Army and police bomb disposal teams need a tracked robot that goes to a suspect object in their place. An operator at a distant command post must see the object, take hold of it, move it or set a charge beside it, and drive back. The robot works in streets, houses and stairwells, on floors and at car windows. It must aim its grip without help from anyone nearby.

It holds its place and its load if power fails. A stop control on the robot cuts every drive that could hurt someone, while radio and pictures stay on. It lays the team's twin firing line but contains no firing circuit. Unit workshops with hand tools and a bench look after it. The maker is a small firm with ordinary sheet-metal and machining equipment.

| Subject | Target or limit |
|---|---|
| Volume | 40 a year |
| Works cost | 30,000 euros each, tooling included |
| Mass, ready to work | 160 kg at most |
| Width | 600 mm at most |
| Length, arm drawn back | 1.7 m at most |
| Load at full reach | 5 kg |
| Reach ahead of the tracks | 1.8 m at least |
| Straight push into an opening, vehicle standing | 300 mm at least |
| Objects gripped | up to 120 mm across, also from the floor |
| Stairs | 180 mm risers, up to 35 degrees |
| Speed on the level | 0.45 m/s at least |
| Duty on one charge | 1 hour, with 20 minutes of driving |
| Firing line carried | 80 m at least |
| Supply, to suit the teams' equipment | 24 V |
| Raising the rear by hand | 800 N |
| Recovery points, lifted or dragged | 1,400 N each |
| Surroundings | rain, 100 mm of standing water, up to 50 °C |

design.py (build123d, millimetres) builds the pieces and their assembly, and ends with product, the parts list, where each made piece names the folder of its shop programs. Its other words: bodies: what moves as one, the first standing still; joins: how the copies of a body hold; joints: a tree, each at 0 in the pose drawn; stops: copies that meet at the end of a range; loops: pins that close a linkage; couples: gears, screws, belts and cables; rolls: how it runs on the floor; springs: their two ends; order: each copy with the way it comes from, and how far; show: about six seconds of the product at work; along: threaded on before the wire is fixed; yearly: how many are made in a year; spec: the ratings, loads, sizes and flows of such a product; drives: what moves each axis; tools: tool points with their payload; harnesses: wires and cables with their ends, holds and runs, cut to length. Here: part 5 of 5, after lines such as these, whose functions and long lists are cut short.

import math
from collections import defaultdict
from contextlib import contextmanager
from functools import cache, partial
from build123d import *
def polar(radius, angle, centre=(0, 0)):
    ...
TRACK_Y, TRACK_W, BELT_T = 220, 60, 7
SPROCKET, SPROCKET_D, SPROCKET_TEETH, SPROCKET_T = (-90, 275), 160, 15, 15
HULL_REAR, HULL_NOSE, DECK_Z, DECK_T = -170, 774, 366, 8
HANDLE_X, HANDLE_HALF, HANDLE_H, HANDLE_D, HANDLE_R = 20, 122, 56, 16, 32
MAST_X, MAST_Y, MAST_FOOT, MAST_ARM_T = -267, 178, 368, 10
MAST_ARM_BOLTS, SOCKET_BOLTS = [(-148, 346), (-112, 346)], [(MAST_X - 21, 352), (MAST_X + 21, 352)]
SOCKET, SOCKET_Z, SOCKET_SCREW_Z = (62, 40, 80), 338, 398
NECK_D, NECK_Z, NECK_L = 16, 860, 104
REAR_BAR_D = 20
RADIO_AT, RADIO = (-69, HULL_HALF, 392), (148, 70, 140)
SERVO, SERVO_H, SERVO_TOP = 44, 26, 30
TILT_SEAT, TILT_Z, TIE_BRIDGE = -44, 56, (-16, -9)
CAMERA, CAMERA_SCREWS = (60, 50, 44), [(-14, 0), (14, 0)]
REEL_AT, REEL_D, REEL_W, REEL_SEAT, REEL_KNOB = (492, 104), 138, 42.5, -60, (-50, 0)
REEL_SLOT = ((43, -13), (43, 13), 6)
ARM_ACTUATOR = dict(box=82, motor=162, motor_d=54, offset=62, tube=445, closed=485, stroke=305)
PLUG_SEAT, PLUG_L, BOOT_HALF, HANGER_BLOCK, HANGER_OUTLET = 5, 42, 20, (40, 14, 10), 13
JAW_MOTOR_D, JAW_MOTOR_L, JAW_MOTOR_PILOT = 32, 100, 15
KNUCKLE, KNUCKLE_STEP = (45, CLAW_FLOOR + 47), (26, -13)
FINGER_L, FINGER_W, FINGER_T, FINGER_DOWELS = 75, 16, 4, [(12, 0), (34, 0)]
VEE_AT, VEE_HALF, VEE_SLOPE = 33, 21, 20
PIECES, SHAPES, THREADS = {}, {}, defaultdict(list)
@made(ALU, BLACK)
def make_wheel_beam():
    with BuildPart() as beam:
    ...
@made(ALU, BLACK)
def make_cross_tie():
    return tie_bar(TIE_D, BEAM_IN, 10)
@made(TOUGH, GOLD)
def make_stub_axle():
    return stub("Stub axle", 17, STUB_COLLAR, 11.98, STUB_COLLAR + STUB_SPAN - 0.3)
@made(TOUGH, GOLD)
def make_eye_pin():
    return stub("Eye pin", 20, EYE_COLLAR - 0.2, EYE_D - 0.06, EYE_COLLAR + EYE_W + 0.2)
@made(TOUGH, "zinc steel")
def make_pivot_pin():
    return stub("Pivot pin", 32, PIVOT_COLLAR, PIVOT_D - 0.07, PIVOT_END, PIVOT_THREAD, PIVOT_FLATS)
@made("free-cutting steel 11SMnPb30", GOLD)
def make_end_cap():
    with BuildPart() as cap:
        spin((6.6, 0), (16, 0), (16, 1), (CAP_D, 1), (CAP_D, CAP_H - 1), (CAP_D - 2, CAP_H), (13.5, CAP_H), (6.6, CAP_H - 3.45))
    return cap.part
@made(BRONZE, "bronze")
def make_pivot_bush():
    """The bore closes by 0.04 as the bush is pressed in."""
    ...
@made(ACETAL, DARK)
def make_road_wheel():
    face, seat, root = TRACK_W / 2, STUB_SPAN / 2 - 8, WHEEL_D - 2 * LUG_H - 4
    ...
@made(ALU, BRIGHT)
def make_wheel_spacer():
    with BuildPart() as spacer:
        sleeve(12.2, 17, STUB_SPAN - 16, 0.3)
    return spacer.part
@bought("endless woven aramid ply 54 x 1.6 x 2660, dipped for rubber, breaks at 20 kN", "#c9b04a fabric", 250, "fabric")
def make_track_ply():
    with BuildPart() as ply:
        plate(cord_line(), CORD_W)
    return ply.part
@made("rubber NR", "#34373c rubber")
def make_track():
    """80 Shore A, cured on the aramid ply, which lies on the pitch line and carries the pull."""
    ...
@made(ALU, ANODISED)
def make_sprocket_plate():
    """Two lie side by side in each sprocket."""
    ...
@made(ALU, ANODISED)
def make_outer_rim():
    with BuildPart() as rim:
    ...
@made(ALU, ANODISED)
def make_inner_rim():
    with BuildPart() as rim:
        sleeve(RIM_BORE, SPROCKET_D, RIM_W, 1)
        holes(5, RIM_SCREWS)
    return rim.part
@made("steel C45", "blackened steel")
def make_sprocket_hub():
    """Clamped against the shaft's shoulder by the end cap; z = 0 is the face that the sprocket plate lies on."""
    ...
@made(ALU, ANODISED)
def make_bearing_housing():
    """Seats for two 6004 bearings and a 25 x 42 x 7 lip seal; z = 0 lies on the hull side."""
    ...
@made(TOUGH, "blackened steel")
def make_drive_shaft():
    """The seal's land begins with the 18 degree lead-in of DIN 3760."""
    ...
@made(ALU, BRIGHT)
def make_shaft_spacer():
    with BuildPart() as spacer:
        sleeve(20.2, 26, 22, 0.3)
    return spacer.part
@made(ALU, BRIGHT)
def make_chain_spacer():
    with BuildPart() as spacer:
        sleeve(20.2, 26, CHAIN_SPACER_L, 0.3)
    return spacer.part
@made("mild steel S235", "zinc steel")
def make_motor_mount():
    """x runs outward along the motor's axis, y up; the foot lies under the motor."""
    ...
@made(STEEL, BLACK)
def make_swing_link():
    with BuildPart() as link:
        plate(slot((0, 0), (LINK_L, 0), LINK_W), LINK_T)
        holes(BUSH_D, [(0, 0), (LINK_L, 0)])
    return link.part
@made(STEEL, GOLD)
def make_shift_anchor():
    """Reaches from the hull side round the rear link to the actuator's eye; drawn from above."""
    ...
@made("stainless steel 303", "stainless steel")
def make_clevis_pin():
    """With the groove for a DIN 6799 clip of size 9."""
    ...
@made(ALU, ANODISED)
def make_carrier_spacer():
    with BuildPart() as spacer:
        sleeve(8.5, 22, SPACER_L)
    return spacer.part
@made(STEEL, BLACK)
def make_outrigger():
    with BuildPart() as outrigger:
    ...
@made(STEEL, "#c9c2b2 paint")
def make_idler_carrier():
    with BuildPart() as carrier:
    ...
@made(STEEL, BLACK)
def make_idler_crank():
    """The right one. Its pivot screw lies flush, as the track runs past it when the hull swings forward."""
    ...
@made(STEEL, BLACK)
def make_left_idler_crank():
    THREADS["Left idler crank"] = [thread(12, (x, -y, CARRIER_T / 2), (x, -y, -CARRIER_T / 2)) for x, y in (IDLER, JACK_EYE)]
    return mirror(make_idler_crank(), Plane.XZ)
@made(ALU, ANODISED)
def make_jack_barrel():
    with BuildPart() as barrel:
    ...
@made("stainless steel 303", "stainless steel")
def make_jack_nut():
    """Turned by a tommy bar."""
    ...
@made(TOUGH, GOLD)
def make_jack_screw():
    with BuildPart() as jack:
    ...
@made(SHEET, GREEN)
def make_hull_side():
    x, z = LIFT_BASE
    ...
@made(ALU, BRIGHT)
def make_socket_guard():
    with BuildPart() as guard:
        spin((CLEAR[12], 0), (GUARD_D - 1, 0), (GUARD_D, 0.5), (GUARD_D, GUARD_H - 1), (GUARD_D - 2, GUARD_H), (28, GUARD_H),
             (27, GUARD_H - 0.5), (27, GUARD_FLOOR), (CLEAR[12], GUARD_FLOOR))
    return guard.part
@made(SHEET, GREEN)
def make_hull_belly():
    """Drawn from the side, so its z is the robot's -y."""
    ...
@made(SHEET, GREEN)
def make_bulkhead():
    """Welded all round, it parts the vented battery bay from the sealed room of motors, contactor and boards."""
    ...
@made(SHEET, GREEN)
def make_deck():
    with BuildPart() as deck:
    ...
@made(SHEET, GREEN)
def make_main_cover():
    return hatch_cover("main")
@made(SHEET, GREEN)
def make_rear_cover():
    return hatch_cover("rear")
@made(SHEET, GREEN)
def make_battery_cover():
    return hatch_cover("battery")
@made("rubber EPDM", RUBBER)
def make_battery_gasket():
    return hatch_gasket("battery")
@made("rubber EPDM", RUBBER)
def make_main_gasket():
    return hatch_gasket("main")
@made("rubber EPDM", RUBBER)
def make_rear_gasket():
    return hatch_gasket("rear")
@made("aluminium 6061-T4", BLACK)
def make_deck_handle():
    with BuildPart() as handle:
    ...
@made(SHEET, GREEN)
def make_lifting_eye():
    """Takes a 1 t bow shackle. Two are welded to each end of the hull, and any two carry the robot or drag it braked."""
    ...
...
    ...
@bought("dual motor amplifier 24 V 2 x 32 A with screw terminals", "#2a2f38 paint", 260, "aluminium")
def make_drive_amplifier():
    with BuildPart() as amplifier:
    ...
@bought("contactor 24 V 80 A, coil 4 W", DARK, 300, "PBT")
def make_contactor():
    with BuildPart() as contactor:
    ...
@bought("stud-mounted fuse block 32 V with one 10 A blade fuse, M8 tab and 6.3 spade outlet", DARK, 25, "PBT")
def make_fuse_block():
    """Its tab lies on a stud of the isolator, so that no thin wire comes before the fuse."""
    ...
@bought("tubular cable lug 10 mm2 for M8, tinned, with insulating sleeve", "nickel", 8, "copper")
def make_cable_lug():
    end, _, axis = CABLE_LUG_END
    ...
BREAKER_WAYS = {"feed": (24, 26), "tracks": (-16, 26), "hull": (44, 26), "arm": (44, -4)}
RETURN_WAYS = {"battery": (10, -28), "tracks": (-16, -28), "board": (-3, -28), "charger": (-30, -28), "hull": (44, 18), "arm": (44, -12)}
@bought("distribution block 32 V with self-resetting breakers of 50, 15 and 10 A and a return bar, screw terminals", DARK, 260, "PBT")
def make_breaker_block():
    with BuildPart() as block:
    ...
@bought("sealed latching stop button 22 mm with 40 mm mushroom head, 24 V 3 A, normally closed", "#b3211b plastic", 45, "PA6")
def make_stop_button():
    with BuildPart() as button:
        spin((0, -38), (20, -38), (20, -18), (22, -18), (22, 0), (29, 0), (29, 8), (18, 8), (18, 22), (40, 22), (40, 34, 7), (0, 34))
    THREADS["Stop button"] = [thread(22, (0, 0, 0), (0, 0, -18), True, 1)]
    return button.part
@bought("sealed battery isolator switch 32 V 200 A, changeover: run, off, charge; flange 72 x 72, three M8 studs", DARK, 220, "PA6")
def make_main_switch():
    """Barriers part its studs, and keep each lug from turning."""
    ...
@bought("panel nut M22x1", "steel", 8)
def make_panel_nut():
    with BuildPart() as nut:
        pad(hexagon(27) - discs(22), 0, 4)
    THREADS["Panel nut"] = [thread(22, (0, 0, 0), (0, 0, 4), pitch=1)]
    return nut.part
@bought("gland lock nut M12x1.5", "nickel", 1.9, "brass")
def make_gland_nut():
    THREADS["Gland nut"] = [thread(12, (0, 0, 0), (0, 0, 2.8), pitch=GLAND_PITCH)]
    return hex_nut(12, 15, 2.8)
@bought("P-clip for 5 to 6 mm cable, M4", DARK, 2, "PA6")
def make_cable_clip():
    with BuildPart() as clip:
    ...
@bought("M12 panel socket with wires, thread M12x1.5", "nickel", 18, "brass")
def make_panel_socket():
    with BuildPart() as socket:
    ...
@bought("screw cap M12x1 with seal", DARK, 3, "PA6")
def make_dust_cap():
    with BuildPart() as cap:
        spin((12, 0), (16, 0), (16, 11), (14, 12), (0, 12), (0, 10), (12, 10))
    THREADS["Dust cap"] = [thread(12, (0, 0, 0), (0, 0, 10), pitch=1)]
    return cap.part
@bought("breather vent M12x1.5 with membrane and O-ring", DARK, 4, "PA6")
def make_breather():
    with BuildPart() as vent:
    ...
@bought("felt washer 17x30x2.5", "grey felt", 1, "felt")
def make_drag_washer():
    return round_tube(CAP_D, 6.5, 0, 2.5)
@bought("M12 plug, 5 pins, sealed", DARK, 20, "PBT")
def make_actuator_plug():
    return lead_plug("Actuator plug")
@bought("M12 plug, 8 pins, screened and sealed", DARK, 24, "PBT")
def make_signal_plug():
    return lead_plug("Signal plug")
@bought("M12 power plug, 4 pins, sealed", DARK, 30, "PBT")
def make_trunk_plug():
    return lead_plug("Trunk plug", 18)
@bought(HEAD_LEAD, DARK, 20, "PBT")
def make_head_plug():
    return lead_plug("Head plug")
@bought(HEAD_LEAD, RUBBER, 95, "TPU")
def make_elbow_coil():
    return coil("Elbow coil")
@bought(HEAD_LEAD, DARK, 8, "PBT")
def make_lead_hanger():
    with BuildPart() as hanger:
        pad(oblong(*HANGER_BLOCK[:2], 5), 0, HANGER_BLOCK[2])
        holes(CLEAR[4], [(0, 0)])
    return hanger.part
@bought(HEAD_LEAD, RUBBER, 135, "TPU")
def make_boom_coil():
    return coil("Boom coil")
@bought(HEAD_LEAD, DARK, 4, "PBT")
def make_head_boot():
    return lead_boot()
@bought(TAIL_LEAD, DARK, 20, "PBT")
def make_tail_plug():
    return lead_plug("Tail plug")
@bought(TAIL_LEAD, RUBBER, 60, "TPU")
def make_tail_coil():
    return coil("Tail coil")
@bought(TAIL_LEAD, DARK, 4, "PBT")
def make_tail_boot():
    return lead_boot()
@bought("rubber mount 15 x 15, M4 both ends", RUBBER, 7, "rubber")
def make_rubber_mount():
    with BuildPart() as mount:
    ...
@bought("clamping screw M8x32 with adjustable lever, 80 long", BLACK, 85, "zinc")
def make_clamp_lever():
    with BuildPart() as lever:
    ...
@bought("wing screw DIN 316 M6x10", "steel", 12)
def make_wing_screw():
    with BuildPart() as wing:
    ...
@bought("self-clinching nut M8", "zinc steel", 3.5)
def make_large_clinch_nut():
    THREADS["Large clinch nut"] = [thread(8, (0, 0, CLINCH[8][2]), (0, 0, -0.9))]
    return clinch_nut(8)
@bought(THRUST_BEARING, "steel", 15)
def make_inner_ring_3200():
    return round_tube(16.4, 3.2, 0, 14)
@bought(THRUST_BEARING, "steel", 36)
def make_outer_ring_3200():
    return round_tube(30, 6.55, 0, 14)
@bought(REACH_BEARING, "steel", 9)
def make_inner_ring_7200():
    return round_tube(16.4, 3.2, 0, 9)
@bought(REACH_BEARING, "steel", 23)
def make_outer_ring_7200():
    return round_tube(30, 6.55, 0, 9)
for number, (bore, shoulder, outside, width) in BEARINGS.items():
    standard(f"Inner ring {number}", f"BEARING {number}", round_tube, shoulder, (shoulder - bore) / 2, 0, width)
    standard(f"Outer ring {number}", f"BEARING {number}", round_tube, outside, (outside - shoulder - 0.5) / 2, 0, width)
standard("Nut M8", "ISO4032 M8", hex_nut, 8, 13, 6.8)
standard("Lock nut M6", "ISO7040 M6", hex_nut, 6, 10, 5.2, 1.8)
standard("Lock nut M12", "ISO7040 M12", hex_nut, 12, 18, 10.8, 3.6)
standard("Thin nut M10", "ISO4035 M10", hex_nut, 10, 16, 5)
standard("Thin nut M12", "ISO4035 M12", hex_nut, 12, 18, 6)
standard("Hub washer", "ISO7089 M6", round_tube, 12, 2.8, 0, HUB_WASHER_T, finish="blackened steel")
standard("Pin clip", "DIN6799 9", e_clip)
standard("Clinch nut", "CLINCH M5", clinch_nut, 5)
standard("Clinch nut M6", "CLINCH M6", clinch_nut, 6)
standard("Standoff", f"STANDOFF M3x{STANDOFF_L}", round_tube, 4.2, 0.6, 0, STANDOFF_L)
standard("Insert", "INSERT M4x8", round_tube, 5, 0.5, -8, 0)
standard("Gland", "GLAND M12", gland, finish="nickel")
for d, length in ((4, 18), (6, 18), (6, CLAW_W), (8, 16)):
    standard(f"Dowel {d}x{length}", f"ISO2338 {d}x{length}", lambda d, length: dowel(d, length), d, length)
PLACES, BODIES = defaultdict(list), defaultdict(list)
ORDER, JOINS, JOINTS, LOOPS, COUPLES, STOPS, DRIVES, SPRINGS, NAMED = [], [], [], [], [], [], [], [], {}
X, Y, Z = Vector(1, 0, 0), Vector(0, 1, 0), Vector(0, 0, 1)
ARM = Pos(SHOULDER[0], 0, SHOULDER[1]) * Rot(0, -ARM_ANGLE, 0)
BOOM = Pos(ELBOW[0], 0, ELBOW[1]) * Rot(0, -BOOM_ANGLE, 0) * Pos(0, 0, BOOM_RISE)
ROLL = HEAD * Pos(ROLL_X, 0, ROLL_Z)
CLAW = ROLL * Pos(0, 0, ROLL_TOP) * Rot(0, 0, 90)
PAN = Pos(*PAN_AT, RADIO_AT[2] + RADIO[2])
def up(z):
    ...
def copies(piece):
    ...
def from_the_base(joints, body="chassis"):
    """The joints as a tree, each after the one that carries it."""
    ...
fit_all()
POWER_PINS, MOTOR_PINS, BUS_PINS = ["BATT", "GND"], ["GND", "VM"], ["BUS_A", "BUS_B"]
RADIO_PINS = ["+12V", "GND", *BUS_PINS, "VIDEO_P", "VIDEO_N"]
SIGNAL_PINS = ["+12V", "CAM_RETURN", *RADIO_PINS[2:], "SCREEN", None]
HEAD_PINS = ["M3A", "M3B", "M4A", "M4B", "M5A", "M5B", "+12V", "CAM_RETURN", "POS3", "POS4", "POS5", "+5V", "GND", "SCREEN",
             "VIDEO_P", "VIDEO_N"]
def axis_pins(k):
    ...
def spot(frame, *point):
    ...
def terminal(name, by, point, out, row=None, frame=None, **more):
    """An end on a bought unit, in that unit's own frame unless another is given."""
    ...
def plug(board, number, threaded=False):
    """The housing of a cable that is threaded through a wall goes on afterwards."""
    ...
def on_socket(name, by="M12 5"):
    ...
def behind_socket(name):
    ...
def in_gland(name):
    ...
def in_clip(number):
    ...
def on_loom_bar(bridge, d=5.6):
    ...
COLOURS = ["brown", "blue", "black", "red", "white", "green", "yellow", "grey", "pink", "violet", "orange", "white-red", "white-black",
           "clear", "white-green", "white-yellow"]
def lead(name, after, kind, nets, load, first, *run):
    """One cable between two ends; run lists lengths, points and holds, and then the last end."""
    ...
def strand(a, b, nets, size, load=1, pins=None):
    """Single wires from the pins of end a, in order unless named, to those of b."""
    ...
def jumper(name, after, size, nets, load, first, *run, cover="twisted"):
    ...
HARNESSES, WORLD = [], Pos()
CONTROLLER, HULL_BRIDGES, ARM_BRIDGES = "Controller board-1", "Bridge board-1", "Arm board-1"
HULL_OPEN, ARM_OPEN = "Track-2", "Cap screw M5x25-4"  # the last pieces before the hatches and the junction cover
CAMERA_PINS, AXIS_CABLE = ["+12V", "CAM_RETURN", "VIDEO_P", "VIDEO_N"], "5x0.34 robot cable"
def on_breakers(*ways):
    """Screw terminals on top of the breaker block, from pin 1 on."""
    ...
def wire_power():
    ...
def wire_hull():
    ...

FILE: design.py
def wire_radio():
    front, middle, head = RADIO[0] / 2, RADIO[1] / 2, PAN * up(SERVO_TOP)
    lead("Radio", HULL_OPEN, "6x0.25 screened twisted-pair cable", RADIO_PINS, 2, plug(CONTROLLER, 4, True), 270, on_loom_bar(8), 180,
         in_gland("radio"), 210, [100, 140, 462], terminal("Radio-1", "M12 8", (front + 8, middle, RADIO_SOCKETS[1]), X, after="Radio-1"))
    lead("Camera head", NAMED["rear camera"], "6x0.14 screened twisted-pair cable", RADIO_PINS, 0.8,
         terminal("Radio-1", "M12 8", (front + 8, middle, RADIO_SOCKETS[0]), X, keyed="pin and socket inserts"), 235, [80, 183, 545],
         [20, 183, 580], terminal("Servo-1", "lead", (SERVO / 2, 0, SERVO_H / 2), X))
    HARNESSES.append({
        "name": "Pan head", "after": "Servo horn-2",  # the slip ring's solder tags are potted
        "ends": {"ring": terminal("Servo horn-1", "solder", (0, 0, SERVO_TOP), Z, Y, pitch=1.3),
                 "servo": terminal("Servo-2", "lead", (0, TILT_SEAT + SERVO_H / 2, TILT_Z - SERVO / 2), -Z, X, head),
                 "camera": terminal(NAMED["rear camera"], "lead", (-CAMERA[0] / 2, 0, 0), -X)},
        "holds": {"foot": {"tie": "Pan head-1", "at": spot(head, *TIE_BRIDGE, 6.6), "along": [-1, 0, 0]}},
        "runs": [{"via": ["ring", 50, spot(head, 0, -14, 12), "servo"], "cover": "twisted"}, ["ring", 23, "foot"],
                 {"via": ["foot", 110, spot(head, -58, 4, 24), "camera"], "cover": "twisted"}],
        "wires": strand("ring", "servo", RADIO_PINS[:4], "AWG28 silicone", 0.5)
        + strand("ring", "camera", RADIO_PINS[:2] + RADIO_PINS[4:], "AWG28 silicone", 0.25, [1, 2, 5, 6])})
    bar = (SOCKET_BOLTS[1][0], 0, SOCKET_BOLTS[1][1] - REAR_BAR_D / 2 - 1.6)
    lead("Video aerial", "Radio-1", "coax", [], 0, terminal("Radio-1", "SMA", (-front - 6, middle, RADIO_COAX[1]), -X, keyed="reverse polarity"),
         275, [-205, 140, 400], [-235, 60, 338], {"tie": "Rear bar-1", "at": bar, "along": [0, 1, 0]}, 935, [MAST_X, -MAST_Y + 40, 255],
         [MAST_X, -MAST_Y, SOCKET_Z - 20], [MAST_X, -MAST_Y, NECK_Z], terminal("Radome-1", "lead", (0, 0, 0), -Z))
    lead("Command aerial", "Radio-1", "coax", [], 0, terminal("Radio-1", "SMA", (-front - 6, middle, RADIO_COAX[0]), -X), 320,
         [-205, MAST_Y, 370], [-235, MAST_Y, 295], [MAST_X, MAST_Y, SOCKET_Z], terminal("Command aerial-1", "lead", (0, 0, -20), -Z))


def wire_arm():
    screened, load = "7x0.25 screened twisted-pair robot cable", 8.5
    lead("Arm socket", HULL_OPEN, "2x1.5 cable", MOTOR_PINS, load, on_breakers(RETURN_WAYS["arm"], BREAKER_WAYS["arm"]), 295, [300, -85, 325],
         in_gland("trunk"), 275, [590, -70, 336], [640, -70, 322], behind_socket("trunk deck"))
    lead("Arm trunk", HULL_OPEN, "2x1.5 robot cable", MOTOR_PINS, load, on_socket("trunk deck", "M12 power 4"), 410,
         spot(ARM, 105, -72, -60), spot(ARM, 205, -72, -110), on_socket("trunk web", "M12 power 4"))
    jumper("Trunk socket", ARM_OPEN, "AWG16 silicone", MOTOR_PINS, load, plug(ARM_BRIDGES, 4, True), 75, behind_socket("trunk web"))
    grounded = [f"GND>{net}" if net in ("CAM_RETURN", "SCREEN") else net for net in SIGNAL_PINS]
    lead("Arm signal socket", HULL_OPEN, screened, grounded, 0.25, plug(CONTROLLER, 3, True), 215, [365, -5, 300], in_gland("signal"), 300,
         [585, -70, 336], [640, -92, 312], behind_socket("signal deck"))
    lead("Arm signals", HULL_OPEN, screened, SIGNAL_PINS, 0.25, on_socket("signal deck", "M12 8"), 470,
         spot(ARM, 105, -100, -60), spot(ARM, 230, -92, -125), on_socket("signal web", "M12 8"))
    jumper("Signal socket", ARM_OPEN, "AWG26", SIGNAL_PINS, 0.25, plug(ARM_BRIDGES, 5, True), 80, behind_socket("signal web"))
    jumper("Elbow socket", ARM_OPEN, "AWG22", axis_pins(1), 2.5, plug(ARM_BRIDGES, 1, True), 90, behind_socket("elbow web"))
    lead("Elbow actuator", ARM_OPEN, AXIS_CABLE, axis_pins(1), 2.5, on_socket("elbow web"), 130,
         terminal(NAMED["elbow"], "lead", (ARM_ACTUATOR["motor"], 0, -ARM_ACTUATOR["offset"]), X))
    lead("Tail lead socket", ARM_OPEN, AXIS_CABLE, axis_pins(2), 2.6, plug(ARM_BRIDGES, 2, True), 110, in_gland("web"), 130,
         spot(ARM, 380, -55, -25), behind_socket("tail web"))
    lead("Tail lead to telescope motor", "Reach motor hub-1", AXIS_CABLE, axis_pins(2), 2.6,
         terminal("Tail boot-1", "lead", (0, 0, -BOOT_HALF), -Z, after="Tail boot-1"), 185, spot(BOOM, -130, 47, 45), in_clip(2), 400,
         [-95, 45, 690], [-150, 25, 650], [-190, 5, 730], in_gland("tail"), 85,
         terminal("Reach motor-1", "Micro-Fit 2x3", (0, 0, -50), -Z, X, fitted_in_place=True))
    jumper("Head lead socket", ARM_OPEN, "AWG26", HEAD_PINS, 1.4, plug(ARM_BRIDGES, 3, True), 115, behind_socket("head web"))
    branches = {"tilt": (axis_pins(3)[:5], 1.4, [160, spot(BOOM, 765, 15, 80)]),
                "roll": (axis_pins(4)[:5] + ["M5A", "M5B", "POS5"], 1.1, [475, spot(BOOM, 790, 0, 80), spot(BOOM, 930, 95, 90)]),
                "camera": (CAMERA_PINS, 0.25, [490, spot(BOOM, 790, 10, 70), spot(BOOM, 900, 100, 70)])}
    HARNESSES.append({
        "name": "Head lead to head", "after": "Head boot-1",
        "ends": {"boot": terminal("Head boot-1", "lead", (0, 0, -BOOT_HALF), -Z), "tilt": terminal("Tilt motor-1", "M8 5", (0, 0, 82), Z),
                 "roll": terminal("Roll drive-1", "M8 8", (-33, 25, 10), -X),
                 "camera": terminal(NAMED["head camera"], "M8 4", (-CAMERA[0] / 2, 0, 0), -X)},
        "runs": [{"via": ["boot", *route, end], "cover": "sleeve"} for end, (_, _, route) in branches.items()],
        "wires": [wire for end, (nets, load, _) in branches.items() if end != "camera"
                  for wire in strand("boot", end, nets, "AWG24 flex", load, [HEAD_PINS.index(net) + 1 for net in nets])],
        "cables": [{"kind": "4x0.14 screened twisted-pair robot cable", "from": "boot", "to": "camera",
                    "cores": [[net, str(HEAD_PINS.index(net) + 1), str(k), COLOURS[k - 1], 0.25] for k, net in enumerate(CAMERA_PINS, 1)]}]})
    jumper("Jaw motor", "Roll output-1", "AWG28 silicone", axis_pins(5), 1.1, terminal("Roll output-1", "lead", (0, 0, 13), Z), 78,
           *(spot(ROLL, *polar(10, 90 * k), 22 + 2.5 * k) for k in range(4)), terminal("Jaw motor-1", "JST PH 5", (0, 0, -JAW_MOTOR_L), -Z, X))


def wire_reel():
    posts = {f"post {k}": terminal(f"Binding post-{k}", "screw", (3.5, 0, 7), X) for k in (1, 2)}
    HARNESSES.append({
        "name": "Firing line", "after": "Firing cable-1",
        "ends": {"line": terminal("Firing cable-1", "lead", (REEL_SLOT[0][0], 0, REEL_W - 5), Z, Y), **posts},
        "runs": [["line", 40, post] for post in posts],
        "wires": [[f"FIRE{k}", f"line.{k}", f"{post}.1", f"AWG24 {COLOURS[k - 1]}", 1.5] for k, post in enumerate(posts, 1)]})


# Rails. Two 12 V 22 Ah batteries, put in series by a 75 A fuse and a flexible link, feed the main switch through 10 mm2 silicone leads.
# At "charge" it joins them only to the charging socket, through a 10 A fuse on its stud. At "run" it feeds:
#   a 10 A fuse on its stud and the controller board: +24V (3 A fuse) for the stop circuit, the two brakes and the converters;
#   +12V 3 A for radio, cameras and servos; +5V 1 A on each board for logic and position sensors;
#   the 80 A contactor and three self-resetting breakers: 50 A for the drive amplifier (two track motors, 36 A rated, 63 A for seconds;
#   it loses 15 W, into the hull's floor), 15 A for the bridge board (10 A rated, 11.6 at most), 10 A for the arm board (8.5 and 9.7).
# The stop button lies in series with the coils of contactor and brakes: it cuts all drives but the camera's, and the brakes close.
# Bridge board, 2.9 A each: 1 and 3 lift, 2 and 4 shift. Arm board: 1 elbow and 2 telescope 2.9 A, 3 head tilt 1.5 A, 4 claw roll and
# 5 jaws 1.2 A. Each board reads the current of every bridge, and switches a stalled motor off.
# Video runs balanced on a screened pair, apart from the motor supply; the head camera has a return of its own to the controller.
# The two retractile leads join their sockets to the boots, pin for pin; slip rings pass the pan and the claw's roll.
# The RS-485 pair is terminated and biased on the controller board, and idles at 0.48 V.
# The firing line is joined to nothing of the robot's. Its free end goes to the charge in the claw; the robot sets that down and pays the
# line out as it backs away to the command post, where the exploder is put to the inner end, at the two posts on the reel.
wire_power()
wire_hull()
wire_radio()
wire_arm()
wire_reel()

if __name__ == "__main__":
    assembly = Compound(children=[
        *copies("Hull belly"),  # Hull belly
        *copies("Battery stop"),  # Battery stop
        *copies("Hull side"),  # Hull side
        *copies("Loom bar"),  # Loom bar
        *copies("Deck"),  # Deck
        *copies("Cross tube"),  # Cross tube
        *copies("Deck handle"),  # Deck handle
        *copies("Socket guard"),  # Socket guard
        *copies("Pivot pin"),  # Pivot pin
        *copies("Mast arm"),  # Mast arm
        *copies("Rear bar"),  # Rear bar
        *copies("Mast socket"),  # Mast socket
        *copies("Mast pole"),  # Mast pole
        *copies("Aerial pole"),  # Aerial pole
        *copies("Mast collar"),  # Mast collar
        *copies("Mast staff"),  # Mast staff
        *copies("Mast neck"),  # Mast neck
        *copies("Aerial dish"),  # Aerial dish
        *copies("Swing link"),  # Swing link
        *copies("Pivot bush"),  # Pivot bush
        *copies("End cap"),  # End cap
        *copies("Bearing housing"),  # Bearing housing
        *copies("Shaft spacer"),  # Shaft spacer
        *copies("Drive shaft"),  # Drive shaft
        *copies("Motor mount"),  # Motor mount
        *copies("Sprocket hub"),  # Sprocket hub
        *copies("Sprocket plate"),  # Sprocket plate
        *copies("Inner rim"),  # Inner rim
        *copies("Outer rim"),  # Outer rim
        *copies("Wheel beam"),  # Wheel beam
        *copies("Eye pin"),  # Eye pin
        *copies("Stub axle"),  # Stub axle
        *copies("Road wheel"),  # Road wheel
        *copies("Wheel spacer"),  # Wheel spacer
        *copies("Cross tie"),  # Cross tie
        *copies("Board tray"),  # Board tray
        *copies("Controller board"),  # Controller board
        *copies("Bridge board"),  # Bridge board
        *copies("Battery strap"),  # Battery strap
        *copies("Battery pad"),  # Battery pad
        *copies("Arm web"),  # Arm web
        *copies("Arm rail"),  # Arm rail
        *copies("Arm brace"),  # Arm brace
        *copies("Horn tube"),  # Horn tube
        *copies("Horn lug"),  # Horn lug
        *copies("Horn plate"),  # Horn plate
        *copies("Reel hanger"),  # Reel hanger
        *copies("Cable reel"),  # Cable reel
        *copies("Shoulder bracket"),  # Shoulder bracket
        *copies("Lift shaft"),  # Lift shaft
        *copies("Carrier spacer"),  # Carrier spacer
        *copies("Outrigger"),  # Outrigger
        *copies("Idler carrier"),  # Idler carrier
        *copies("Idler crank"),  # Idler crank
        *copies("Left idler crank"),  # Left idler crank
        *copies("Jack screw"),  # Jack screw
        *copies("Jack nut"),  # Jack nut
        *copies("Jack barrel"),  # Jack barrel
        *copies("Shift anchor"),  # Shift anchor
        *copies("Clevis pin"),  # Clevis pin
        *copies("Track"),  # Track
        *copies("Rear gasket"),  # Rear gasket
        *copies("Rear cover"),  # Rear cover
        *copies("Main gasket"),  # Main gasket
        *copies("Main cover"),  # Main cover
        *copies("Pan head"),  # Pan head
        *copies("Camera visor"),  # Camera visor
        *copies("Outer tube"),  # Outer tube
        *copies("Tail clamp"),  # Tail clamp
        *copies("Middle clamp"),  # Middle clamp
        *copies("Front clamp"),  # Front clamp
        *copies("Boom cradle"),  # Boom cradle
        *copies("Rod fork"),  # Rod fork
        *copies("Tail tube"),  # Tail tube
        *copies("Rear guide"),  # Rear guide
        *copies("Thrust housing"),  # Thrust housing
        *copies("Screw spacer"),  # Screw spacer
        *copies("Screw steady"),  # Screw steady
        *copies("Inner tube"),  # Inner tube
        *copies("Front guide"),  # Front guide
        *copies("Terminal hood"),  # Terminal hood
        *copies("Motor can"),  # Motor can
        *copies("Elbow pin"),  # Elbow pin
        *copies("Wrist block"),  # Wrist block
        *copies("Wrist channel"),  # Wrist channel
        *copies("Head cheek"),  # Head cheek
        *copies("Camera arm"),  # Camera arm
        *copies("Claw housing"),  # Claw housing
        *copies("Claw body"),  # Claw body
        *copies("Drive finger"),  # Drive finger
        *copies("Jaw"),  # Jaw
        *copies("Idle finger"),  # Idle finger
        *copies("Jaw pad"),  # Jaw pad
        *copies("Junction gasket"),  # Junction gasket
        *copies("Junction cover"),  # Junction cover
        *copies("Bulkhead"),  # Bulkhead
        *copies("Arm board"),  # Arm board
        *copies("Battery gasket"),  # Battery gasket
        *copies("Battery cover"),  # Battery cover
        *copies("Claw screw"),  # Claw screw
        *copies("Claw nut"),  # Claw nut
        *copies("Finger crank"),  # Finger crank
        *copies("Pull link"),  # Pull link
        *copies("Lifting eye"),  # Lifting eye
        *copies("Chain spacer"),  # Chain spacer
        *copies("Horn shim"),  # Horn shim
        *copies("Shoulder pin"),  # Shoulder pin
        *copies("Cross pin"),  # Cross pin
        *copies("Lead stay"),  # Lead stay
        *copies("Clinch nut"),  # Clinch nut
        *copies("Stop button"),  # Stop button
        *copies("Panel nut"),  # Panel nut
        *copies("Main switch"),  # Main switch
        *copies("Panel socket"),  # Panel socket
        *copies("Dust cap"),  # Dust cap
        *copies("Gland"),  # Gland
        *copies("Breather"),  # Breather
        *copies("Lock nut M12"),  # Lock nut M12
        *copies("Wing screw"),  # Wing screw
        *copies("Command aerial"),  # Command aerial
        *copies("Radome"),  # Radome
        *copies("Inner ring 6004"),  # Inner ring 6004
        *copies("Outer ring 6004"),  # Outer ring 6004
        *copies("Lip seal"),  # Lip seal
        *copies("Key"),  # Key
        *copies("Chain wheel"),  # Chain wheel
        *copies("Drive motor"),  # Drive motor
        *copies("Drive motor shaft"),  # Drive motor shaft
        *copies("Chain pinion"),  # Chain pinion
        *copies("Right chain"),  # Right chain
        *copies("Left chain"),  # Left chain
        *copies("Inner ring 6001"),  # Inner ring 6001
        *copies("Outer ring 6001"),  # Outer ring 6001
        *copies("Drive amplifier"),  # Drive amplifier
        *copies("Contactor"),  # Contactor
        *copies("Fuse block"),  # Fuse block
        *copies("Standoff"),  # Standoff
        *copies("Rubber mount"),  # Rubber mount
        *copies("Battery"),  # Battery
        *copies("Link fuse"),  # Link fuse
        *copies("Lock nut M6"),  # Lock nut M6
        *copies("Thin nut M12"),  # Thin nut M12
        *copies("Drag washer"),  # Drag washer
        *copies("Firing cable"),  # Firing cable
        *copies("Arm actuator"),  # Arm actuator
        *copies("Arm rod"),  # Arm rod
        *copies("Actuator plug"),  # Actuator plug
        *copies("Trunk plug"),  # Trunk plug
        *copies("Clamp washer"),  # Clamp washer
        *copies("Hub washer"),  # Hub washer
        *copies("Shift actuator"),  # Shift actuator
        *copies("Shift rod"),  # Shift rod
        *copies("Pin clip"),  # Pin clip
        *copies("Radio"),  # Radio
        *copies("Servo"),  # Servo
        *copies("Servo horn"),  # Servo horn
        *copies("Camera"),  # Camera
        *copies("Clamp lever"),  # Clamp lever
        *copies("Cable clip"),  # Cable clip
        *copies("Lead screw"),  # Lead screw
        *copies("Lead nut"),  # Lead nut
        *copies("Thin nut M10"),  # Thin nut M10
        *copies("Reach motor"),  # Reach motor
        *copies("Reach motor hub"),  # Reach motor hub
        *copies("Insert"),  # Insert
        *copies("Gland nut"),  # Gland nut
        *copies("Elbow actuator"),  # Elbow actuator
        *copies("Elbow rod"),  # Elbow rod
        *copies("Tilt gearbox"),  # Tilt gearbox
        *copies("Tilt motor"),  # Tilt motor
        *copies("Tilt output"),  # Tilt output
        *copies("Roll drive"),  # Roll drive
        *copies("Roll output"),  # Roll output
        *copies("Jaw motor"),  # Jaw motor
        *copies("Jaw motor hub"),  # Jaw motor hub
        *copies("Dowel 4x18"),  # Dowel 4x18
        *copies("Dowel 6x18"),  # Dowel 6x18
        *copies("Clinch nut M6"),  # Clinch nut M6
        *copies("Large clinch nut"),  # Large clinch nut
        *copies("Seal washer"),  # Seal washer
        *copies("Breaker block"),  # Breaker block
        *copies("Reel knob"),  # Reel knob
        *copies("Dowel 8x16"),  # Dowel 8x16
        *copies("Signal plug"),  # Signal plug
        *copies("Track ply"),  # Track ply
        *copies("Rear camera"),  # Rear camera
        *copies("Tail band"),  # Tail band
        *copies("Screw seal"),  # Screw seal
        *copies("Tube plug"),  # Tube plug
        *copies("Inner ring 3200"),  # Inner ring 3200
        *copies("Outer ring 3200"),  # Outer ring 3200
        *copies("Stop washer"),  # Stop washer
        *copies("Dowel 6x28"),  # Dowel 6x28
        *copies("Head plug"),  # Head plug
        *copies("Tail plug"),  # Tail plug
        *copies("Lead hanger"),  # Lead hanger
        *copies("Tail boot"),  # Tail boot
        *copies("Head boot"),  # Head boot
        *copies("Elbow coil"),  # Elbow coil
        *copies("Boom coil"),  # Boom coil
        *copies("Tail coil"),  # Tail coil
        *copies("Bush key"),  # Bush key
        *copies("Taper bush"),  # Taper bush
        *copies("Cable lug"),  # Cable lug
        *copies("Nut M8"),  # Nut M8
        *copies("Binding post"),  # Binding post
        *copies("Shoulder shim"),  # Shoulder shim
        *copies("Inner ring 7200"),  # Inner ring 7200
        *copies("Outer ring 7200"),  # Outer ring 7200
        *copies("Tube wiper"),  # Tube wiper
        *copies("Button screw M8x25"),  # Button screw M8x25
        *copies("Cap screw M8x50"),  # Cap screw M8x50
        *copies("Cap screw M8x70"),  # Cap screw M8x70
        *copies("Button screw M4x16"),  # Button screw M4x16
        *copies("Sunk screw M6x12"),  # Sunk screw M6x12
        *copies("Set screw M5x5"),  # Set screw M5x5
        *copies("Button screw M6x12"),  # Button screw M6x12
        *copies("Black screw M10x40"),  # Black screw M10x40
        *copies("Cap screw M3x6"),  # Cap screw M3x6
        *copies("Button screw M4x8"),  # Button screw M4x8
        *copies("Button screw M4x10"),  # Button screw M4x10
        *copies("Cap screw M5x10"),  # Cap screw M5x10
        *copies("Button screw M6x16"),  # Button screw M6x16
        *copies("Sunk screw M10x20"),  # Sunk screw M10x20
        *copies("Button screw M10x22"),  # Button screw M10x22
        *copies("Button screw M5x12"),  # Button screw M5x12
        *copies("Cap screw M3x25"),  # Cap screw M3x25
        *copies("Cap screw M3x10"),  # Cap screw M3x10
        *copies("Cap screw M3x8"),  # Cap screw M3x8
        *copies("Cap screw M6x35"),  # Cap screw M6x35
        *copies("Cap screw M6x22"),  # Cap screw M6x22
        *copies("Cap screw M6x20"),  # Cap screw M6x20
        *copies("Cap screw M4x12"),  # Cap screw M4x12
        *copies("Set screw M6x10"),  # Set screw M6x10
        *copies("Cap screw M6x75"),  # Cap screw M6x75
        *copies("Black screw M5x12"),  # Black screw M5x12
        *copies("Button screw M5x16"),  # Button screw M5x16
        *copies("Cap screw M4x16"),  # Cap screw M4x16
        *copies("Button screw M8x16"),  # Button screw M8x16
        *copies("Black screw M6x40"),  # Black screw M6x40
        *copies("Cap screw M5x50"),  # Cap screw M5x50
        *copies("Button screw M8x50"),  # Button screw M8x50
        *copies("Cap screw M8x110"),  # Cap screw M8x110
        *copies("Button screw M5x10"),  # Button screw M5x10
        *copies("Cap screw M5x25"),  # Cap screw M5x25
        *copies("Button screw M8x20"),  # Button screw M8x20
        *copies("Set screw M6x6"),  # Set screw M6x6
        *copies("Cap screw M4x45"),  # Cap screw M4x45
        *copies("Button screw M4x6"),  # Button screw M4x6
    ])

product = {
    "name": "Tracked bomb disposal robot",
    "yearly": 40,
    "pieces": {name: {**PIECES[name], **({"threads": THREADS[name]} if THREADS[name] else {})} for name in PLACES},
    "bodies": BODIES,
    "joins": JOINS,
    "joints": from_the_base(JOINTS),
    "loops": LOOPS,
    "couples": COUPLES,
    "stops": STOPS,
    "rolls": {"along": [1, 0, 0], "wheels": []},  # it runs on its two tracks, and steers by their difference
    "springs": SPRINGS,
    "drives": DRIVES,
    "tools": [{"on": "Claw body-1", "at": tuple((CLAW * up(KNUCKLE[1] + FINGER_L + VEE_AT)).position), "payload_kg": 5}],
    "harnesses": HARNESSES,
    "order": ORDER,
    "show": [
        {"move": {"roll": round(math.pi * (SPROCKET_D + BELT_T)), "right track": 360, "left track": 360, "camera pan": -60}, "seconds": 1.5},
        {"move": {"shoulder": 60, "elbow": 5, "head tilt": 70, "jaws": 19, "camera pan": 0, "camera tilt": -15}, "seconds": 2},
        {"move": {"telescope": 300, "claw roll": 90}, "seconds": 1.2},
        {"move": {"jaws": -4}, "seconds": 0.8},
        {"move": {"shoulder": 25, "elbow": 15, "telescope": 0, "claw roll": 0, "camera tilt": 20}, "seconds": 2},
    ],
    "spec": {"size": [1500, 500, 1930], "grams": 140000, "volts": 24,
             "loads": [{"on": "Deck handle-1", "newtons": 800, "way": [0, 0, 1], "at": [HANDLE_X, 0, DECK_Z + HANDLE_H]},
                       {"on": "Lifting eye-1", "newtons": 1400, "way": [0, 0, 1]}, {"on": "Lifting eye-3", "newtons": 1400, "way": [1, 0, 0]}]},
}
